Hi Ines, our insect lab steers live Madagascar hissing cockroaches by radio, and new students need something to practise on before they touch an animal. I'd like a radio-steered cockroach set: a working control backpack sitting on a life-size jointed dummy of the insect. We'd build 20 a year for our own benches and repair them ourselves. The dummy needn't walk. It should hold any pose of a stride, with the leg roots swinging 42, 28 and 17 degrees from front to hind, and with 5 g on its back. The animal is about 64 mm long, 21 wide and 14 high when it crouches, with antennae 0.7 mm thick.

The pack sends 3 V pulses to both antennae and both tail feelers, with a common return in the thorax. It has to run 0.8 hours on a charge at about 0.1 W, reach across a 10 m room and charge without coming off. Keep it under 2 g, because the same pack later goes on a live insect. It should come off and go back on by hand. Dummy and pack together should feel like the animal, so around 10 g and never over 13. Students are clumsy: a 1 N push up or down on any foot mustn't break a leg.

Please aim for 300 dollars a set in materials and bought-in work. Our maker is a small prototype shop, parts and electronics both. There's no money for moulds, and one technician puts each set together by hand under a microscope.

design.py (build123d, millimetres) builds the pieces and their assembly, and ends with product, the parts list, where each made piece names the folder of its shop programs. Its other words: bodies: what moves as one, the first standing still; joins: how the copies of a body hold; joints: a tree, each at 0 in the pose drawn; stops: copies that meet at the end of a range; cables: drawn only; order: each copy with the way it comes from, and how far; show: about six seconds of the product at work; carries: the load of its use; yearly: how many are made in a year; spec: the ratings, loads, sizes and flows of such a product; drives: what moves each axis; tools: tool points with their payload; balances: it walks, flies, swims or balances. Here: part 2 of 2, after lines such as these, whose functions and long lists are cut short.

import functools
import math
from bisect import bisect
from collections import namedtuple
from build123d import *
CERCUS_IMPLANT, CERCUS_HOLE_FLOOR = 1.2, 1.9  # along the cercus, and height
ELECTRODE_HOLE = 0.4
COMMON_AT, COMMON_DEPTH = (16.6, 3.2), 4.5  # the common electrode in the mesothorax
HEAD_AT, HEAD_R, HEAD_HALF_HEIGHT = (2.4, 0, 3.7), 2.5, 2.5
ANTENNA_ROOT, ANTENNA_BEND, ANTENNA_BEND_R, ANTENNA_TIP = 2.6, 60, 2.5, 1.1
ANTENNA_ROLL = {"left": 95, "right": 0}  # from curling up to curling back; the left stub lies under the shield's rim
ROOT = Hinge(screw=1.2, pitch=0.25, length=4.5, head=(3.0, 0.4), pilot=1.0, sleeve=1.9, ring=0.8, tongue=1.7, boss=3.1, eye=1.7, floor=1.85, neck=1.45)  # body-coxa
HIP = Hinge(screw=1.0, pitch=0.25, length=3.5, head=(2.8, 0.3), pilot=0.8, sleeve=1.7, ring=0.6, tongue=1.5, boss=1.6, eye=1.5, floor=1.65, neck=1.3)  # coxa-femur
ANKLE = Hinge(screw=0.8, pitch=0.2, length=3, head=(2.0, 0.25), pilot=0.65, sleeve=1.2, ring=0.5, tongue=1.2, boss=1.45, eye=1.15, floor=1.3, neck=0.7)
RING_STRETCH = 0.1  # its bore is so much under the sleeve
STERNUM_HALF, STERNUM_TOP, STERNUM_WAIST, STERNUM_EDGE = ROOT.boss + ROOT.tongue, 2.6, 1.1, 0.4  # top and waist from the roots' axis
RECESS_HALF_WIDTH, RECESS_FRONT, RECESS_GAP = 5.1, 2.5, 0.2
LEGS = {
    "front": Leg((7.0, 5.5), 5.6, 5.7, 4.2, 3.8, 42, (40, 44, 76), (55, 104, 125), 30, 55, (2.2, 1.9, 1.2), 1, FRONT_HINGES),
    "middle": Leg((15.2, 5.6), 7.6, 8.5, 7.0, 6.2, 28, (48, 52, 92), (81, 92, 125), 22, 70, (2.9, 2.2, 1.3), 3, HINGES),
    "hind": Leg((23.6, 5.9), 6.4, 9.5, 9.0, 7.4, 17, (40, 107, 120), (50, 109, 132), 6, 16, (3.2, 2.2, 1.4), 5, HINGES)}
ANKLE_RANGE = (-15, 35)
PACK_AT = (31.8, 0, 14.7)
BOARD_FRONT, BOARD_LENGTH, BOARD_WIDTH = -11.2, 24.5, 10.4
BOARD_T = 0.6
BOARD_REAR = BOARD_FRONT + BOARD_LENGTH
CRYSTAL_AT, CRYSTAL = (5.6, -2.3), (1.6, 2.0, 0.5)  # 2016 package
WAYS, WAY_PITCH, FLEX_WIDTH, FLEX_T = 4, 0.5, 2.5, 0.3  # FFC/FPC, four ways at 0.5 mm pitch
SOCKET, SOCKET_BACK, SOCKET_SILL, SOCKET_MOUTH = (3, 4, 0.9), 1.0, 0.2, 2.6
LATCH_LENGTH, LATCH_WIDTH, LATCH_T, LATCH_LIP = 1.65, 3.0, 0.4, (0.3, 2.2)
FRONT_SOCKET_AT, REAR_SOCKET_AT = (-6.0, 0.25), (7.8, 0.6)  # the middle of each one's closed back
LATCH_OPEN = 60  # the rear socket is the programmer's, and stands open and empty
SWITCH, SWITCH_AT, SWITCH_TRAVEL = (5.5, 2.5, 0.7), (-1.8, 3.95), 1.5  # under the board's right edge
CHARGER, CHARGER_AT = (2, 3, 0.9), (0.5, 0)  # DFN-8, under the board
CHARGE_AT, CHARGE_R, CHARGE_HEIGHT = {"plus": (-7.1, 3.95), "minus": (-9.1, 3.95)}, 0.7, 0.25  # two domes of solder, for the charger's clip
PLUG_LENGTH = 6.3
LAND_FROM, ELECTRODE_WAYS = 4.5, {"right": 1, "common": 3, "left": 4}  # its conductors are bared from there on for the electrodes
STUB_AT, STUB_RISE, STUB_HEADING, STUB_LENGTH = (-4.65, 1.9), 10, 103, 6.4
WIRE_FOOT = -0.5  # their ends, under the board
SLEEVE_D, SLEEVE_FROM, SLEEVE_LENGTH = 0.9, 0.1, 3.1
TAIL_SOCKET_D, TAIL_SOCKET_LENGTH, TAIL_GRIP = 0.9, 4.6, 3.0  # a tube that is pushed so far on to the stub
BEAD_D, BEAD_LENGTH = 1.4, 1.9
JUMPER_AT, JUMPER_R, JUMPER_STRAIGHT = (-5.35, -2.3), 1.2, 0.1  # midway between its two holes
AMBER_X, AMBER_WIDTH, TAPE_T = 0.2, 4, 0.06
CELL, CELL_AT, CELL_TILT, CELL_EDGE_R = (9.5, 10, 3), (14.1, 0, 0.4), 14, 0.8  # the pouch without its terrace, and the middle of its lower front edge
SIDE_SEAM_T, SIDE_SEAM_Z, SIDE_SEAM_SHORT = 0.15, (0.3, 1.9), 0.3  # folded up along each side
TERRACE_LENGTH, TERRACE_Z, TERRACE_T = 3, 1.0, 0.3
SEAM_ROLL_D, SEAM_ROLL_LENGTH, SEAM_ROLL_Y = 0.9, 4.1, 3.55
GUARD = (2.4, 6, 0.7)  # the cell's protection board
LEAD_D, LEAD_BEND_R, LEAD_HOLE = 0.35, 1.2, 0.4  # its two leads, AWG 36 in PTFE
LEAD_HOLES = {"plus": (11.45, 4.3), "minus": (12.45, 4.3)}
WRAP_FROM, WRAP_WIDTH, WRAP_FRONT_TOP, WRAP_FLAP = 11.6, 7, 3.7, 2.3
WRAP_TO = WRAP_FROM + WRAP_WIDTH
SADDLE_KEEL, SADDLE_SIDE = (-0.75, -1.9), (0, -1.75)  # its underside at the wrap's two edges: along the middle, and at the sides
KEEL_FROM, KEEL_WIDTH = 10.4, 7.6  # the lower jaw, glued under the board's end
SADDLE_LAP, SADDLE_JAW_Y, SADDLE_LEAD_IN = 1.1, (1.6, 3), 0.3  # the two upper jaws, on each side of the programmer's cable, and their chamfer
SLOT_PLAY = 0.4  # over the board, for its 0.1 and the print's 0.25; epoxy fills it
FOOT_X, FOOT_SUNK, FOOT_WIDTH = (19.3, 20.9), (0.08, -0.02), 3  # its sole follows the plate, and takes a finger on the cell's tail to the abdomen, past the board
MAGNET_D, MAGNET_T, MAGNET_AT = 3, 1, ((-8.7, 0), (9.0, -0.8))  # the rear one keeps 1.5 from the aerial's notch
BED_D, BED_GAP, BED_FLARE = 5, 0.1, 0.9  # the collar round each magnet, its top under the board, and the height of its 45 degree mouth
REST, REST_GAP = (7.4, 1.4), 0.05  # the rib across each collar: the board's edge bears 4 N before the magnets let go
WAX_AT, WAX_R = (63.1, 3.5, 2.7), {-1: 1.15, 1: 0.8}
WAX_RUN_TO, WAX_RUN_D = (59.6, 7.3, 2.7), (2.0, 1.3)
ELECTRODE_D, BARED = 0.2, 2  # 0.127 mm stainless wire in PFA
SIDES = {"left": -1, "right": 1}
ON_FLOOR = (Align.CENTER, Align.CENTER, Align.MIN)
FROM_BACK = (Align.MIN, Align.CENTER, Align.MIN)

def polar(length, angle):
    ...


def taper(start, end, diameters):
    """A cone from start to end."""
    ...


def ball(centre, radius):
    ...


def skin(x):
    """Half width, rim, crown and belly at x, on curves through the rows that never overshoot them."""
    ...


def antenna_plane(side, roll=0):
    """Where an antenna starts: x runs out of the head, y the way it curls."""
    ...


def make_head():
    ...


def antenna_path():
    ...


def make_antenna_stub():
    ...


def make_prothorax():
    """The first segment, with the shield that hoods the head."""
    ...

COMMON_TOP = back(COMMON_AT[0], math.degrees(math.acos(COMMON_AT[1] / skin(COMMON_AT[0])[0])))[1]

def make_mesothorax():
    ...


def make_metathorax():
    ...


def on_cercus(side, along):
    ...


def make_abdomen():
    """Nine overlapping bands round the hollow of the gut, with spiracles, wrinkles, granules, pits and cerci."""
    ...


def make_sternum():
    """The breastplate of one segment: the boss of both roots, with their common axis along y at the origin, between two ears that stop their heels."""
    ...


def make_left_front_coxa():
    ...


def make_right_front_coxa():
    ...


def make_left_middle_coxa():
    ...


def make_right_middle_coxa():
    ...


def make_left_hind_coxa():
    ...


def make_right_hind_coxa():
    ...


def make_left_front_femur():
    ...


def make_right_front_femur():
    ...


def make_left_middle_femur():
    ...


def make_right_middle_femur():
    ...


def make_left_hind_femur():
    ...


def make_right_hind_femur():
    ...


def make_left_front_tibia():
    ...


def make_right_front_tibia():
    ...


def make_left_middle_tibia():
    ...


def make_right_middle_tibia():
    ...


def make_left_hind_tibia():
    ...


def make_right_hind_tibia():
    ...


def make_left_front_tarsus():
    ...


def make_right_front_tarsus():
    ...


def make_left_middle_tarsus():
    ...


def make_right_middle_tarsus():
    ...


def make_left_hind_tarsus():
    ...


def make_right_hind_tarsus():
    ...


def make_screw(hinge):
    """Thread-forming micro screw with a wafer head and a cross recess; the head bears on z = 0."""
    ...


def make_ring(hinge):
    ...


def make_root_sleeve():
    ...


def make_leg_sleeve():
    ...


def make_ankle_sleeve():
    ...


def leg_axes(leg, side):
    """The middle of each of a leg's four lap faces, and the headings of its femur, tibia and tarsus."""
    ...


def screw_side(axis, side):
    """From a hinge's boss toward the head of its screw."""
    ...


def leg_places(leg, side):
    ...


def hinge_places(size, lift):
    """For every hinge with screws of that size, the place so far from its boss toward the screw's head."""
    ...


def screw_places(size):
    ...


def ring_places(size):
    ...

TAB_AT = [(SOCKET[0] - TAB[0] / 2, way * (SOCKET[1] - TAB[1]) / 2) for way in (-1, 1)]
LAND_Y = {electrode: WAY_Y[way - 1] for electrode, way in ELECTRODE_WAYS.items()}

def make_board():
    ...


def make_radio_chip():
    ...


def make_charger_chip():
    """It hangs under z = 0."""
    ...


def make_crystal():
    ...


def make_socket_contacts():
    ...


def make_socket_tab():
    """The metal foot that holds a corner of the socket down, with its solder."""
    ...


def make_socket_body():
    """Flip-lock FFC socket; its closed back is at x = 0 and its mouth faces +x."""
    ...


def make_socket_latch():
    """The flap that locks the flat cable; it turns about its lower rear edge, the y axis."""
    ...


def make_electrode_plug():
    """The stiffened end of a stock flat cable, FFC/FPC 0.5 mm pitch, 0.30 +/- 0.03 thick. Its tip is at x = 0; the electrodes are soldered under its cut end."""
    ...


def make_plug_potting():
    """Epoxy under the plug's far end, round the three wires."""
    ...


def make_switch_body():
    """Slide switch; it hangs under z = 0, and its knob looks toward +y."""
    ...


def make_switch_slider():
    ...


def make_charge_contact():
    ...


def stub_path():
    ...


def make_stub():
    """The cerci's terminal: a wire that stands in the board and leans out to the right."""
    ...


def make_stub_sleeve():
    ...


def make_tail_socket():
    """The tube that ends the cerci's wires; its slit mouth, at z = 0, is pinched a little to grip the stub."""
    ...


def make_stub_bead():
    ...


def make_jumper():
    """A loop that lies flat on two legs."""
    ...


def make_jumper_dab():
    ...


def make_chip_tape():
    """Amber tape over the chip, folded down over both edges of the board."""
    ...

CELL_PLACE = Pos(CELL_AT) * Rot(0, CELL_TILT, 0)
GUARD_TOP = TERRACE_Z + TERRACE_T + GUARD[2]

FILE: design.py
def make_cell():
    """The foil pouch with its folded side seams, its sealed terrace with rolled seams, and the protection board on it."""
    with BuildPart() as cell:
        Box(*CELL, align=FROM_BACK)
        fillet(cell.edges(), CELL_EDGE_R)
        with Locations((SIDE_SEAM_SHORT, 0, SIDE_SEAM_Z[0])):
            Box(CELL[0] - 2 * SIDE_SEAM_SHORT, CELL[1] + 2 * SIDE_SEAM_T, SIDE_SEAM_Z[1] - SIDE_SEAM_Z[0], align=FROM_BACK)
        with Locations((-TERRACE_LENGTH, 0, TERRACE_Z)):
            Box(TERRACE_LENGTH + CELL_EDGE_R, 2 * SEAM_ROLL_Y, TERRACE_T, align=FROM_BACK)
        with BuildSketch(Plane.YZ.offset(-SEAM_ROLL_LENGTH)):
            with Locations(*[(side * SEAM_ROLL_Y, TERRACE_Z + TERRACE_T / 2) for side in SIDES.values()]):
                Circle(SEAM_ROLL_D / 2)
        extrude(amount=SEAM_ROLL_LENGTH + CELL_EDGE_R)
        with BuildSketch(Plane.XY.offset(TERRACE_Z + TERRACE_T)):
            with Locations((-TERRACE_LENGTH / 2, 0)):
                RectangleRounded(GUARD[0], GUARD[1], 0.3)
        extrude(amount=GUARD[2])
    return cell.part


def make_terrace_tape():
    """Lines the terrace's underside and front, to keep foil and tabs off the rear socket."""
    stuck = [(0, TERRACE_Z), (-TERRACE_LENGTH, TERRACE_Z), (-TERRACE_LENGTH, TERRACE_Z + 2 * TERRACE_T)]
    with BuildPart() as tape:
        with BuildSketch(Plane.XZ):
            Polygon(*stuck, *[(x - TAPE_T * bool(x), z - TAPE_T) for x, z in stuck[::-1]], align=None)
        extrude(amount=GUARD[1] / 2, both=True)
    return tape.part


def cell_plane(x, height=0.0):
    """z at x, of the plane that lies so high over the cell's underside."""
    tilt = polar(1, CELL_TILT)
    return CELL_AT[2] + (height - (x - CELL_AT[0]) * tilt.Y) / tilt.X


def saddle_under(x, heights):
    return heights[0] + (heights[1] - heights[0]) * (x - WRAP_FROM) / WRAP_WIDTH


def make_cell_saddle():
    """Jaws on the board's rear edge and a foot on the abdomen carry a flat bed for the pouch and a seat for its terrace"""
    lip, seat, slot = BOARD_REAR - SADDLE_LAP, TERRACE_Z - TAPE_T, BOARD_T + SLOT_PLAY
    wall = (CELL_PLACE * Pos(0, 0, seat)).position
    bed = [(WRAP_TO, cell_plane(WRAP_TO)), (CELL_AT[0], CELL_AT[2]), (BOARD_REAR, CELL_AT[2])]
    sole = [(x, skin(PACK_AT[0] + x)[2] + REST_GAP - PACK_AT[2] - sunk) for x, sunk in zip(FOOT_X, FOOT_SUNK)]
    with BuildPart() as saddle:
        with BuildSketch(Plane.XZ):
            Polygon((BOARD_REAR, saddle_under(BOARD_REAR, SADDLE_SIDE)), (WRAP_TO, SADDLE_SIDE[1]), *bed, align=None)
        extrude(amount=BOARD_WIDTH / 2, both=True)
        with BuildSketch(Plane.XZ):
            Polygon((KEEL_FROM, SADDLE_KEEL[0]), (WRAP_FROM, SADDLE_KEEL[0]), (WRAP_TO, SADDLE_KEEL[1]), *bed, (BOARD_REAR, 0),
                    (KEEL_FROM + SADDLE_LEAD_IN, 0), (KEEL_FROM, -SADDLE_LEAD_IN / 2), align=None)
        extrude(amount=KEEL_WIDTH / 2, both=True)
        with BuildSketch(*[Plane.XZ.offset(side * sum(SADDLE_JAW_Y) / 2) for side in SIDES.values()]):
            Polygon(bed[2], bed[1], (wall.X, wall.Z), (lip, cell_plane(lip, seat)), (lip, slot + SADDLE_LEAD_IN / 2), (lip + SADDLE_LEAD_IN, slot), (BOARD_REAR, slot), align=None)
        extrude(amount=(SADDLE_JAW_Y[1] - SADDLE_JAW_Y[0]) / 2, both=True)
        with BuildSketch(Plane.XZ):
            Polygon(bed[0], (WRAP_TO, SADDLE_KEEL[1]), (FOOT_X[0], SADDLE_KEEL[1] - 0.3), *sole, (FOOT_X[1], cell_plane(FOOT_X[1])), align=None)
        extrude(amount=FOOT_WIDTH / 2, both=True)
        with Locations(MAGNET_AT[1]):
            Cylinder(BED_D / 2 + RECESS_GAP, 2 * MAGNET_T, mode=Mode.SUBTRACT)
    return saddle.part


def wrap_section(x, top, grow):
    half = [(KEEL_WIDTH / 2, saddle_under(x, SADDLE_KEEL) - grow), (BOARD_WIDTH / 2 + grow, saddle_under(x, SADDLE_SIDE) - grow), (BOARD_WIDTH / 2 + grow, top + grow)]
    with BuildSketch(Plane.YZ.offset(x)) as section:
        Polygon(*half, *[(-y, z) for y, z in half[::-1]], align=None)
        fillet(section.vertices().group_by(Axis.Y)[-1], CELL_EDGE_R + grow)
    return section.sketch


def make_cell_wrap():
    """White tape round the cell, its saddle and the board's rear end; it sags over the terrace, and has its free end on the right."""
    shoulder = (CELL_PLACE * Pos(CELL_EDGE_R, 0, CELL[2])).position.X
    tops = [(WRAP_FROM, WRAP_FRONT_TOP), *((x, cell_plane(x, CELL[2])) for x in (shoulder, WRAP_TO))]
    with BuildPart() as wrap:
        for grow, mode in ((TAPE_T, Mode.ADD), (0, Mode.SUBTRACT)):
            loft([wrap_section(x, top, grow) for x, top in tops], ruled=True, mode=mode)
        with BuildSketch(Plane.XZ.offset(-BOARD_WIDTH / 2)):
            Polygon((WRAP_FROM, BOARD_T), (WRAP_FROM, WRAP_FRONT_TOP - 0.4), *((WRAP_FROM - WRAP_FLAP, WRAP_FRONT_TOP - under) for under in (1.4, 1.8)), align=None)
        extrude(amount=TAPE_T, dir=(0, 1, 0))
    return wrap.part


def make_magnet():
    with BuildPart() as magnet:
        Cylinder(MAGNET_D / 2, MAGNET_T, align=ON_FLOOR)
        chamfer(magnet.edges().filter_by(GeomType.CIRCLE), 0.15)
    return magnet.part


def wax_dab(side):
    """Wax over a cercus and its electrode."""
    implant = on_cercus(side, CERCUS_IMPLANT)
    drop, end = (Vector(x, side * y, z) for x, y, z in (WAX_AT, WAX_RUN_TO))
    with BuildPart() as dab:
        add(ball(drop, WAX_R[side]))
        if side < 0:
            add([taper(drop, end, WAX_RUN_D), ball(end, WAX_RUN_D[1] / 2 + 0.05)])
        add(make_abdomen(), mode=Mode.SUBTRACT)
        with Locations((implant.X, implant.Y, 0)):
            Cylinder(ELECTRODE_HOLE / 2 + 0.02, 5, align=ON_FLOOR, mode=Mode.SUBTRACT)
    return dab.part


def make_left_wax_dab():
    return wax_dab(-1)


def make_right_wax_dab():
    return wax_dab(1)


PACK = Pos(PACK_AT)
ON_BOARD = PACK * Pos(0, 0, BOARD_T)
FRONT_SOCKET = ON_BOARD * Pos(*FRONT_SOCKET_AT) * Rot(0, 0, 180)
REAR_SOCKET = ON_BOARD * Pos(*REAR_SOCKET_AT)
LATCH = Pos(SOCKET_BACK + polar(LATCH_T, LATCH_OPEN).Y, 0, SOCKET_SILL + FLEX_T)
PLUG = FRONT_SOCKET * Pos(SOCKET_BACK, 0, SOCKET_SILL)
SLIDER_PLACE = PACK * Pos(*SWITCH_AT) * Pos(-SWITCH_TRAVEL / 2, 0, -SWITCH[2] / 2)  # forward: off
STUB = PACK * Pos(*STUB_AT, WIRE_FOOT) * Rot(0, 0, STUB_HEADING)
STUB_TIP = STUB * Plane(stub_path() @ 1, x_dir=(0, 1, 0), z_dir=stub_path() % 1).location
TAIL_END = STUB_TIP * Pos(0, 0, TAIL_SOCKET_LENGTH - TAIL_GRIP)  # the outer end of the tail socket

if __name__ == "__main__":
    at = {(side, name): leg_places(leg, way) for name, leg in LEGS.items() for side, way in SIDES.items()}
    sternum, antenna, magnet = make_sternum(), make_antenna_stub(), make_magnet()
    root_screw, leg_screw, ankle_screw = make_screw(ROOT), make_screw(HIP), make_screw(ANKLE)
    root_ring, leg_ring, ankle_ring = make_ring(ROOT), make_ring(HIP), make_ring(ANKLE)
    root_sleeve, leg_sleeve, ankle_sleeve = make_root_sleeve(), make_leg_sleeve(), make_ankle_sleeve()
    sternum_places = [Pos(leg.root[0], 0, leg.root[1]) for leg in LEGS.values()]
    charge_contact = make_charge_contact()
    socket, contacts, tab, latch = make_socket_body(), make_socket_contacts(), make_socket_tab(), make_socket_latch()
    assembly = Compound(children=[
        Location() * make_metathorax(),  # Metathorax-1
        Location() * make_mesothorax(),  # Mesothorax-1
        Location() * make_prothorax(),  # Prothorax-1
        Location() * make_abdomen(),  # Abdomen-1
        Pos(HEAD_AT) * make_head(),  # Head-1
        *[antenna_plane(way, ANTENNA_ROLL[side]).location * antenna for side, way in SIDES.items()],  # Antenna stub
        *[place * sternum for place in sternum_places],  # Sternum
        at["left", "front"]["coxa"] * make_left_front_coxa(),  # Left front coxa-1
        at["right", "front"]["coxa"] * make_right_front_coxa(),  # Right front coxa-1
        at["left", "middle"]["coxa"] * make_left_middle_coxa(),  # Left middle coxa-1
        at["right", "middle"]["coxa"] * make_right_middle_coxa(),  # Right middle coxa-1
        at["left", "hind"]["coxa"] * make_left_hind_coxa(),  # Left hind coxa-1
        at["right", "hind"]["coxa"] * make_right_hind_coxa(),  # Right hind coxa-1
        at["left", "front"]["femur"] * make_left_front_femur(),  # Left front femur-1
        at["right", "front"]["femur"] * make_right_front_femur(),  # Right front femur-1
        at["left", "middle"]["femur"] * make_left_middle_femur(),  # Left middle femur-1
        at["right", "middle"]["femur"] * make_right_middle_femur(),  # Right middle femur-1
        at["left", "hind"]["femur"] * make_left_hind_femur(),  # Left hind femur-1
        at["right", "hind"]["femur"] * make_right_hind_femur(),  # Right hind femur-1
        at["left", "front"]["tibia"] * make_left_front_tibia(),  # Left front tibia-1
        at["right", "front"]["tibia"] * make_right_front_tibia(),  # Right front tibia-1
        at["left", "middle"]["tibia"] * make_left_middle_tibia(),  # Left middle tibia-1
        at["right", "middle"]["tibia"] * make_right_middle_tibia(),  # Right middle tibia-1
        at["left", "hind"]["tibia"] * make_left_hind_tibia(),  # Left hind tibia-1
        at["right", "hind"]["tibia"] * make_right_hind_tibia(),  # Right hind tibia-1
        at["left", "front"]["tarsus"] * make_left_front_tarsus(),  # Left front tarsus-1
        at["right", "front"]["tarsus"] * make_right_front_tarsus(),  # Right front tarsus-1
        at["left", "middle"]["tarsus"] * make_left_middle_tarsus(),  # Left middle tarsus-1
        at["right", "middle"]["tarsus"] * make_right_middle_tarsus(),  # Right middle tarsus-1
        at["left", "hind"]["tarsus"] * make_left_hind_tarsus(),  # Left hind tarsus-1
        at["right", "hind"]["tarsus"] * make_right_hind_tarsus(),  # Right hind tarsus-1
        *[place * root_screw for place in screw_places(ROOT)],  # Root screw
        *[place * Pos(0, 0, -STERNUM_WAIST) * Rot(180, 0, 0) * root_screw for place in sternum_places],  # Root screw
        *[place * leg_screw for place in screw_places(HIP)],  # Leg screw
        *[place * ankle_screw for place in screw_places(ANKLE)],  # Ankle screw
        *[place * root_sleeve for place in hinge_places(ROOT, 0)],  # Root sleeve
        *[place * leg_sleeve for place in hinge_places(HIP, 0)],  # Leg sleeve
        *[place * ankle_sleeve for place in hinge_places(ANKLE, 0)],  # Ankle sleeve
        *[place * root_ring for place in ring_places(ROOT)],  # Root ring
        *[place * leg_ring for place in ring_places(HIP)],  # Leg ring
        *[place * ankle_ring for place in ring_places(ANKLE)],  # Ankle ring
        *[PACK * Pos(*spot, -layer * MAGNET_T) * magnet for layer in (2, 1) for spot in MAGNET_AT],  # Magnet
        PACK * make_board(),  # Board-1
        ON_BOARD * make_radio_chip(),  # Radio chip-1
        PACK * Pos(*CHARGER_AT) * make_charger_chip(),  # Charger chip-1
        ON_BOARD * Pos(*CRYSTAL_AT) * make_crystal(),  # Crystal-1
        *[place * socket for place in (FRONT_SOCKET, REAR_SOCKET)],  # Socket body
        *[place * contacts for place in (FRONT_SOCKET, REAR_SOCKET)],  # Socket contacts
        *[place * Pos(*corner) * tab for place in (FRONT_SOCKET, REAR_SOCKET) for corner in TAB_AT],  # Socket tab
        FRONT_SOCKET * LATCH * latch,  # Socket latch-1
        REAR_SOCKET * LATCH * Rot(0, -LATCH_OPEN, 0) * latch,  # Socket latch-2
        PACK * Pos(*SWITCH_AT) * make_switch_body(),  # Switch body-1
        SLIDER_PLACE * make_switch_slider(),  # Switch slider-1
        *[ON_BOARD * Pos(*spot) * charge_contact for spot in CHARGE_AT.values()],  # Charge contact
        PLUG * make_electrode_plug(),  # Electrode plug-1
        PLUG * make_plug_potting(),  # Plug potting-1
        STUB * make_stub(),  # Stub-1
        STUB_TIP * Pos(0, 0, SLEEVE_FROM - STUB_LENGTH) * make_stub_sleeve(),  # Stub sleeve-1
        STUB_TIP * Pos(0, 0, -TAIL_GRIP) * make_tail_socket(),  # Tail socket-1
        TAIL_END * Pos(0, 0, -0.1 - BEAD_LENGTH) * make_stub_bead(),  # Stub bead-1
        PACK * Pos(*JUMPER_AT, WIRE_FOOT) * make_jumper(),  # Jumper-1
        ON_BOARD * Pos(*JUMPER_AT) * make_jumper_dab(),  # Jumper dab-1
        ON_BOARD * Pos(AMBER_X, 0) * make_chip_tape(),  # Chip tape-1
        PACK * CELL_PLACE * make_cell(),  # Cell-1
        PACK * make_cell_saddle(),  # Cell saddle-1
        PACK * CELL_PLACE * make_terrace_tape(),  # Terrace tape-1
        PACK * make_cell_wrap(),  # Cell wrap-1
        Location() * make_left_wax_dab(),  # Left wax dab-1
        Location() * make_right_wax_dab(),  # Right wax dab-1
    ])


# ---------------------------------------------------------------- the product
def wire_way(*points, start=None, end=None, d=ELECTRODE_D, finish="stainless steel"):
    """A cable on the body through these points, smooth from one to the next."""
    points = [Vector(p) for p in points]
    ways = [((b - a).normalized() + (c - b).normalized()) for a, b, c in zip(points, points[1:], points[2:])]
    ways = [Vector(start or points[1] - points[0]), *ways, Vector(end or points[-1] - points[-2])]
    return {"d": d, "finish": finish, "through": [["body", list(p), list(w.normalized())] for p, w in zip(points, ways)]}


def from_plug(electrode):
    """Along an electrode's solder land under the plug, as far as its end."""
    return [(PLUG * Pos(x, LAND_Y[electrode], -ELECTRODE_D / 2)).position for x in (LAND_FROM, PLUG_LENGTH)]


def into_antenna(side):
    path, plane = antenna_path(), antenna_plane(SIDES[side], ANTENNA_ROLL[side])
    inside = [path.position_at(path.length - depth, position_mode=PositionMode.LENGTH) for depth in (0, ANTENNA_TIP, BARED)]
    return [plane.from_local_coords(p) for p in (path @ 1 + (path % 1) * 0.7, *inside)]


def into_cercus(side):
    implant = on_cercus(SIDES[side], CERCUS_IMPLANT)
    return [(implant.X, implant.Y, CERCUS_HOLE_FLOOR + height) for height in (BARED, BARED / 2, 0)]


def from_tail_socket(along):
    """Out of the solder round the tail socket, so far from its outer end."""
    return [(TAIL_END * Pos(-BEAD_D / 2 - out, 0, -along)).position for out in (0, 0.8)]


def cell_lead(pole, finish):
    """From its pad on the protection board, over the rolled seam and down into its plated hole in the board."""
    x, y = LEAD_HOLES[pole]
    pad, edge = ((x + back_by, y - inward, cell_plane(x + back_by, GUARD_TOP + LEAD_D / 2)) for back_by, inward in ((1.1, 3), (0.6, LEAD_BEND_R)))
    points = [pad, edge, (x, y, edge[2] - LEAD_BEND_R - 0.3), (x, y, 0)]
    lead = wire_way(*(Vector(PACK_AT) + p for p in points), d=LEAD_D, finish=finish)
    for point, way in zip(lead["through"][1:3], (lead["through"][0][2], list(DOWN))):
        point[2] = way
    return lead


LINKS = ("coxa", "femur", "tibia", "tarsus")
PAYLOAD_KG = 0.005
CUTICLE = "#17161a plastic"
BOARD_COLOUR = "#c47a50"
pieces, bodies, joins, joints, stops, order = {}, {"body": ["Metathorax-1"]}, [], [], [], []


def made(name, material, finish):
    pieces[name] = {"folder": name.lower().replace(" ", "_"), "material": material, "finish": finish}


def put(copies, way, travel):
    return {"put": copies if isinstance(copies, list) else [copies], "from": list(way), "travel": travel}


def fed_in(copy, how):
    return {"put": [copy], "in_place": how}


UP, DOWN, AFT, FORWARD = (0, 0, 1), (0, 0, -1), (1, 0, 0), (-1, 0, 0)
for name in ("Head", "Prothorax", "Mesothorax", "Metathorax"):
    made(name, "resin", CUTICLE)
made("Sternum", "PA12", CUTICLE)
made("Abdomen", "resin", "#5e3028 plastic")
made("Cell saddle", "resin", CUTICLE)
made("Antenna stub", "stainless steel 316", "black paint")
made("Board", "FR4", f"{BOARD_COLOUR} plastic")
made("Stub", "copper", "tin")
made("Tail socket", "brass C260", "brass")
made("Jumper", "copper", "#ddd23c paint")
HINGE_SIZES = {"Root": ROOT, "Leg": HIP, "Ankle": ANKLE}
for size, hinge in HINGE_SIZES.items():
    made(f"{size} sleeve", "brass C260", "brass")
    pieces[f"{size} screw"] = {"bought": f"thread-forming micro screw for plastics {hinge.screw:g} x {hinge.length}, wafer head {hinge.head[0]:g}, cross recess, dry nylon thread lock patch",
                               "material": "cold-heading steel C10C", "finish": "blackened steel",
                               "threads": [{"male": True, "d": hinge.screw, "pitch": -hinge.pitch, "from": [0, 0, 0], "to": [0, 0, -hinge.length]}]}
    pieces[f"{size} ring"] = {"bought": f"ORING {hinge.sleeve - RING_STRETCH:.1f}x{hinge.ring:g}", "finish": "black rubber"}
SLIDE_SWITCH = "slide switch SPDT, surface-mount, 5.5 x 2.5 x 0.7, 1.5 mm travel with detents, 5 V 10 mA"
FFC_SOCKET = "FFC socket, 4 ways, 0.5 mm pitch, with flip-lock clamp, 0.9 mm high"
pieces |= {
    "Magnet": {"bought": f"MAGNET {MAGNET_D}x{MAGNET_T}"},
    "Radio chip": {"bought": "CC2530F256 radio microcontroller, 2.4 GHz, 3 V 29 mA, VQFN-40", "finish": "#2b2e30 plastic", "material": "epoxy", "grams": 0.1},
    "Charger chip": {"bought": "MCP73831 charger for one lithium cell, 4.2 V, set to 15 mA, DFN-8 2 x 3", "finish": "#2b2e30 plastic", "material": "epoxy", "grams": 0.015},
    "Crystal": {"bought": "quartz crystal 32 MHz, 2.0 x 1.6", "finish": "nickel", "material": "ceramic", "grams": 0.006},
    "Socket body": {"bought": FFC_SOCKET, "finish": "#ddd8c4 plastic", "material": "LCP", "grams": 0.012},
    "Socket contacts": {"bought": FFC_SOCKET, "finish": "gold", "material": "phosphor bronze", "grams": 0.006, "flexible": True},
    "Socket tab": {"bought": FFC_SOCKET, "finish": "tin", "material": "phosphor bronze", "grams": 0.001},
    "Socket latch": {"bought": FFC_SOCKET, "finish": "#93706a plastic", "material": "PPS", "grams": 0.004},
    "Switch body": {"bought": SLIDE_SWITCH, "finish": "#2b2e30 plastic", "material": "LCP", "grams": 0.02},
    "Switch slider": {"bought": SLIDE_SWITCH, "finish": "#2b2e30 plastic", "material": "LCP", "grams": 0.003},
    "Charge contact": {"bought": "tin solder", "finish": "tin", "material": "tin", "grams": 0.002},
    "Electrode plug": {"bought": f"polyimide flat flexible cable, 4 ways, 0.5 mm pitch, gilt end with stiffener 0.30 +/- 0.03 mm thick, cut to {PLUG_LENGTH} mm",
                       "finish": "#55544c plastic", "material": "polyimide", "grams": 0.008},
    "Plug potting": {"bought": "epoxy resin adhesive", "finish": "#c4c2b8 plastic", "material": "resin", "grams": 0.002},
    "Stub sleeve": {"bought": "heat-shrink sleeve, 0.5 mm bore as shrunk", "finish": "#cfd0cc plastic", "material": "polyolefin", "grams": 0.002},
    "Stub bead": {"bought": "tin solder", "finish": "tin", "material": "tin", "grams": 0.012},
    "Jumper dab": {"bought": "epoxy resin adhesive", "finish": "#c4c2b8 plastic", "material": "resin", "grams": 0.001},
    "Chip tape": {"bought": "polyimide adhesive tape, 4 mm wide", "finish": "clear amber", "material": "polyimide", "grams": 0.004, "flexible": True},
    "Cell": {"bought": "lithium polymer pouch cell 301012, 3.7 V 20 mAh, with protection board and two leads", "finish": "#dcdfdf plastic", "material": "lithium polymer", "grams": 0.7},
    "Terrace tape": {"bought": "white film adhesive tape, 6 mm wide", "finish": "#ecefec plastic", "material": "PET", "grams": 0.002, "flexible": True},
    "Cell wrap": {"bought": "white film adhesive tape, 7 mm wide", "finish": "#ecefec plastic", "material": "PET", "grams": 0.015, "flexible": True},
    "Left wax dab": {"bought": "beeswax", "finish": "#d9d68e plastic", "material": "wax", "grams": 0.008},
    "Right wax dab": {"bought": "beeswax", "finish": "#d9d68e plastic", "material": "wax", "grams": 0.003}}

# The trunk
joins += [["Mesothorax-1", "Metathorax-1", "glue"], ["Prothorax-1", "Mesothorax-1", "glue"], ["Abdomen-1", "Metathorax-1", "glue"], ["Head-1", "Prothorax-1", "glue"],
          ["Antenna stub-1", "Head-1", "glue"], ["Antenna stub-2", "Head-1", "glue"], ["Magnet-1", "Metathorax-1", "glue"], ["Magnet-2", "Abdomen-1", "glue"]]
order += [{"put": ["Metathorax-1"]}, put("Mesothorax-1", FORWARD, 6), put("Prothorax-1", FORWARD, 6), put("Abdomen-1", AFT, 6),
          {"group": "head", "steps": [{"put": ["Head-1"]}, *(put(f"Antenna stub-{n}", antenna_plane(way).x_dir, 4) for n, way in enumerate(SIDES.values(), 1))]},
          put("@head", DOWN, 9), put(["Magnet-1", "Magnet-2"], UP, 4)]

# The legs: each tongue is laid on its boss, and its screw follows from the same side, with sleeve and ring on it. Each pair hangs on a sternum, which is screwed under its segment.
# The hind pair goes in first; with the sterna out, a straight driver reaches every root's screw.
# A joint's positive way lowers the coxa, opens hip and knee, and turns the foot inward.
FIRST = {"front coxa": {"knee": 15, "hip": 28}, "front hip": {"knee": 15}, "front knee": {"ankle": -44}, "middle hip": {"knee": 33}, "hind hip": {"knee": -45}}  # to pass the next leg
fitted = dict.fromkeys(HINGE_SIZES, 0)
for pair, (name, leg) in enumerate(LEGS.items(), 1):
    sternum_copy = f"Sternum-{pair}"
    steps = [{"put": [sternum_copy]}]
    for side, way in SIDES.items():
        label = f"{side} {name}"
        copies = [f"{label.capitalize()} {link}-1" for link in LINKS]
        points, _ = leg_axes(leg, way)
        ranges = [(0, leg.swing), *((low - now, high - now) for low, now, high in (leg.hip, leg.knee)), tuple(end - leg.ankle for end in ANKLE_RANGE)]
        directions = [(0, 1, 0), (0, 0, -way), (0, 0, way), (0, 0, -way)]
        parent, parent_copy = "body", sternum_copy
        for link, (axis, hinge), copy, limits, direction in zip(LINKS, leg.hinges.items(), copies, ranges, directions):
            size = next(size for size, usual in HINGE_SIZES.items() if usual.screw == hinge.screw)
            fitted[size] += 1
            screw, journal, ring = (f"{size} {part}-{fitted[size]}" for part in ("screw", "sleeve", "ring"))
            entry = Vector(screw_side(axis, way))
            made(copy.rpartition("-")[0], "PA12", CUTICLE)
            bodies[parent] += [screw, journal, ring]
            bodies[f"{label} {link}"] = [copy]
            joint = {"name": f"{label} {axis}", "type": "hinge", "on": parent, "moves": f"{label} {link}", "at": list(points[axis]),
                     "axis": direction, "range": limits, "holds_by": [ring, copy]}
            if axis == "coxa":
                joint["lifted"] = True  # the leg raises the body off the floor
            if f"{name} {axis}" in FIRST:
                joint["after"] = {f"{label} {other}": angle for other, angle in FIRST[f"{name} {axis}"].items()}
            joints.append(joint)
            stops += [{"joint": joint["name"], "at": end, "between": [copy, parent_copy]} for end in limits]
            steps += [put(copy, entry, 5), {"group": f"{label} {axis} screw", "steps": [{"put": [screw]}, put(journal, -entry, 6), put(ring, -entry, 6)]},
                      put(f"@{label} {axis} screw", entry, 7)]
            parent, parent_copy = f"{label} {link}", copy
    order.append({"group": f"{name} legs", "steps": steps})
for pair, name in reversed(list(enumerate(LEGS, 1))):
    order += [put(f"@{name} legs", DOWN, 10), put(f"Root screw-{fitted['Root'] + pair}", DOWN, 10)]

# The backpack
sockets = [[f"Socket {part}-{n * count + k + 1}" for part, count in (("body", 1), ("latch", 1), ("contacts", 1), ("tab", 2)) for k in range(count)] for n in (0, 1)]
charge_contacts = ["Charge contact-1", "Charge contact-2"]
joins += [[copy, "Board-1", "solder"] for copy in ("Radio chip-1", "Charger chip-1", "Crystal-1", "Switch body-1", *charge_contacts, "Stub-1", "Jumper-1", *sockets[0][2:], *sockets[1][2:])]
joins += [[copy, "Board-1", "glue"] for copy in ("Magnet-3", "Magnet-4", "Jumper dab-1", "Chip tape-1", "Cell saddle-1")]
joins += [["Tail socket-1", "Stub-1", "crimp"],  # only its mouth is pinched, before it is pushed on: it springs, and pulls off by hand
          ["Stub bead-1", "Tail socket-1", "solder"], ["Plug potting-1", "Electrode plug-1", "glue"], ["Terrace tape-1", "Cell-1", "glue"],
          ["Cell wrap-1", "Cell-1", "glue"], ["Cell wrap-1", "Cell saddle-1", "glue"],
          ["Magnet-3", "Magnet-1", "magnet"], ["Magnet-4", "Magnet-2", "magnet"], ["Electrode plug-1", "Socket body-1", "clamp"],
          ["Cell-1", "Cell saddle-1", "glue"],  # by a film of transfer adhesive
          ["Stub sleeve-1", "Stub-1", "crimp"],  # shrunk on by heat
          ["Left wax dab-1", "Abdomen-1", "glue"], ["Right wax dab-1", "Abdomen-1", "glue"]]  # melted on
stub_way = STUB_TIP.z_axis.direction
order += [{"group": "backpack", "steps": [
    {"put": ["Board-1"]}, put(["Radio chip-1", "Crystal-1"], UP, 4), *(put(parts, UP, 4) for parts in sockets),
    put(["Charger chip-1", "Switch body-1", "Switch slider-1"], DOWN, 4), put(charge_contacts, UP, 4),
    put(["Stub-1", "Jumper-1"], UP, 4), put("Stub sleeve-1", stub_way, 8), fed_in("Jumper dab-1", "poured"), put("Chip tape-1", UP, 4),
    put(["Magnet-3", "Magnet-4"], DOWN, 4), put("Cell saddle-1", AFT, 4),  # its epoxy sets with the pack on the back, so that the foot rests
    {"group": "cell", "steps": [{"put": ["Cell-1"]}, put("Terrace tape-1", (-1, 0, -1), 4)]}, put("@cell", CELL_PLACE.z_axis.direction, 6), fed_in("Cell wrap-1", "wound")]},
    put("@backpack", UP, 8), {"group": "plug", "steps": [{"put": ["Electrode plug-1"]}, fed_in("Plug potting-1", "poured")]},
    put("@plug", FORWARD, 6),  # its latch is opened for this and shut again
    {"group": "tail socket", "steps": [{"put": ["Tail socket-1"]}, put("Stub bead-1", stub_way, 4)]},  # the solder is melted on off the stub, over the ends of the cerci's wires
    put("@tail socket", stub_way, 5),
    fed_in("Left wax dab-1", "poured"), fed_in("Right wax dab-1", "poured")]

# The sockets' latches: the positive way opens them. Their pivots, detents and open stops are inside the sockets.
for n, (name, socket_place, limits) in enumerate((("plug latch", FRONT_SOCKET, (0, LATCH_OPEN)), ("programmer latch", REAR_SOCKET, (-LATCH_OPEN, 0))), 1):
    pair, pivot = [f"Socket latch-{n}", f"Socket body-{n}"], socket_place * LATCH
    bodies[name] = pair[:1]
    joints.append({"name": name, "type": "hinge", "on": "body", "moves": name, "at": list(pivot.position), "axis": list(-pivot.y_axis.direction),
                   "range": limits, "holds_by": pair})
    stops.append({"joint": name, "at": limits[0], "between": pair})

# The switch: aft is on. Its detents are inside it.
pair = ["Switch slider-1", "Switch body-1"]
bodies["switch"] = pair[:1]
joints.append({"name": "switch", "type": "slide", "on": "body", "moves": "switch", "at": list(SLIDER_PLACE.position), "axis": AFT,
               "range": (0, SWITCH_TRAVEL), "holds_by": pair})
stops += [{"joint": "switch", "at": end, "between": pair} for end in (0, SWITCH_TRAVEL)]

TRIPODS = (("left front", "right middle", "left hind"), ("right front", "left middle", "right hind"))
STRIDE = {  # the coxa's angle that lifts the body; hip, knee and ankle as the foot is put down, and at the end of its push of about 6.5 mm
    "front": (12, (0, 18, -25), (17, 0, -8)), "middle": (6, (-3, 20, 0), (26, 30, -10)), "hind": (4, (-30, -31, 0), (11, 12, 0))}


def step(pushing, short=None):
    """One tripod takes the weight, then pushes while the other swings forward."""
    lift, push = {}, {}
    for tripod, labels in enumerate(TRIPODS):
        for label in labels:
            side, name = label.split()
            lowered, down, pushed = STRIDE[name]
            share = (tripod == pushing) * (0.4 if side == short else 1)
            lift[f"{label} coxa"] = lowered * (tripod == pushing)
            push |= {f"{label} {axis}": a + (b - a) * share for axis, a, b in zip(("hip", "knee", "ankle"), down, pushed)}
    return [{"move": lift, "seconds": 0.25}, {"move": push, "seconds": 0.65}]


show = [{"move": {"switch": SWITCH_TRAVEL}, "seconds": 0.4}, *step(0), *step(1), *step(0), *step(1), *step(0, "left"), *step(1, "left"),
        {"move": {joint["name"]: 0 for joint in joints}, "seconds": 0.7}]

# Supply: the cell (3.7 V, 20 mAh, 35 mA at most) feeds the board by two leads from its protection board, soldered in plated holes.
# The regulator under the board gives the one rail, 3.0 V, to the radio chip. There are no motors, brakes or encoders.
# The slide switch carries only the regulator's enable, 4 microamperes: when it is off, the rail and all electrodes are dead, and the cell gives 7 microamperes.
# The cell is charged in place, switched off: a clip of 2 mm pitch brings 5 V to the two solder domes, of which the rear one, on a square pad, is plus.
# That dome leads through a diode to the charger chip, 4.2 V and 15 mA: it is dead without the clip, and a clip that slips or is reversed does no harm.
# The first firmware goes in before the cell: the rear socket takes the programmer's reset, 3 V supply and sense, data and clock, and way 2 of the front one its ground.
# Updates come by radio. With the cell on, a clip of five spring pins reaches the same five lines, on a row of pads under the board's left edge.
# Outputs, 3 V pulses of one polarity, 4 mA at most: P1_4 by way 1 of the plug to the right antenna; P1_1 by the jumper and way 4 to the left antenna;
# P1_5 by the stub to both cerci. A 4k7 resistor holds each low in reset. The firmware limits each train, and the chip's watchdog ends a pulse that hangs after 0.25 s.
# The common electrode returns by way 3 through a 1 k shunt, which the converter reads at P0_5.
# On the animal some 10 k of tissue closes each path, at 0.27 mA; the stand-in's resin carries no current
# The electrodes at antennae and thorax are fixed in their holes by a drop of cyanoacrylate, which is not drawn
cables = [
    wire_way(*from_plug("left"), (17.9, -1.9, 15.2), (14.7, -4.2, 14.4), (11.2, -6.3, 12.3), (8.4, -8.6, 10.1), (6.7, -9.6, 7.7), (5.4, -9.1, 5.0), (4.7, -7.5, 2.9), *into_antenna("left")),
    wire_way(*from_plug("right"), (16.8, 1.8, 16.1), (15, 3.6, 16.6), (10.7, 6, 15.3), (7.1, 7.8, 13.1), (4.2, 8.6, 9.9), (2.4, 8.1, 7.8), *into_antenna("right")),
    wire_way(*from_plug("common"), (17.4, 0.5, 15.1), (16.8, 2.2, 14.8), (*COMMON_AT, COMMON_TOP + 0.2), (*COMMON_AT, COMMON_TOP - 0.5), (*COMMON_AT, COMMON_TOP - COMMON_DEPTH)),
    wire_way(*from_tail_socket(0.5), (32.4, 7.5, 18.2), (38.1, 6, 19.4), (43.8, 4.5, 20.6), (49.2, 2.5, 19.4), (55.4, 0.5, 16.6), (59.6, -1.2, 12.9), (62.4, -2.9, 8), *into_cercus("left")),
    wire_way(*from_tail_socket(1.6), (31.6, 7.8, 16.9), (37.2, 7.8, 16.8), (42.1, 7.5, 17.4), (46, 7.2, 16.7), (51, 8.2, 11.6), (57, 8.4, 6.4), (61.4, 6.2, 4), *into_cercus("right")),
    cell_lead("plus", "white plastic"), cell_lead("minus", "grey plastic")]

product = {
    "name": "Radio-steered cockroach with stimulation backpack",
    "yearly": 20,
    "pieces": pieces, "bodies": bodies, "joins": joins, "joints": joints, "stops": stops, "cables": cables, "order": order, "show": show,
    "drives": [],
    "balances": True,
    "tools": [{"on": "Metathorax-1", "at": list(PACK_AT), "payload_kg": PAYLOAD_KG}],
    "carries": [{"on": ["Metathorax-1"], "newtons": round(9.81 * PAYLOAD_KG, 2)}],
    "spec": {"grams": 10, "volts": 3.7, "watts": 0.1, "run_hours": 0.8}}
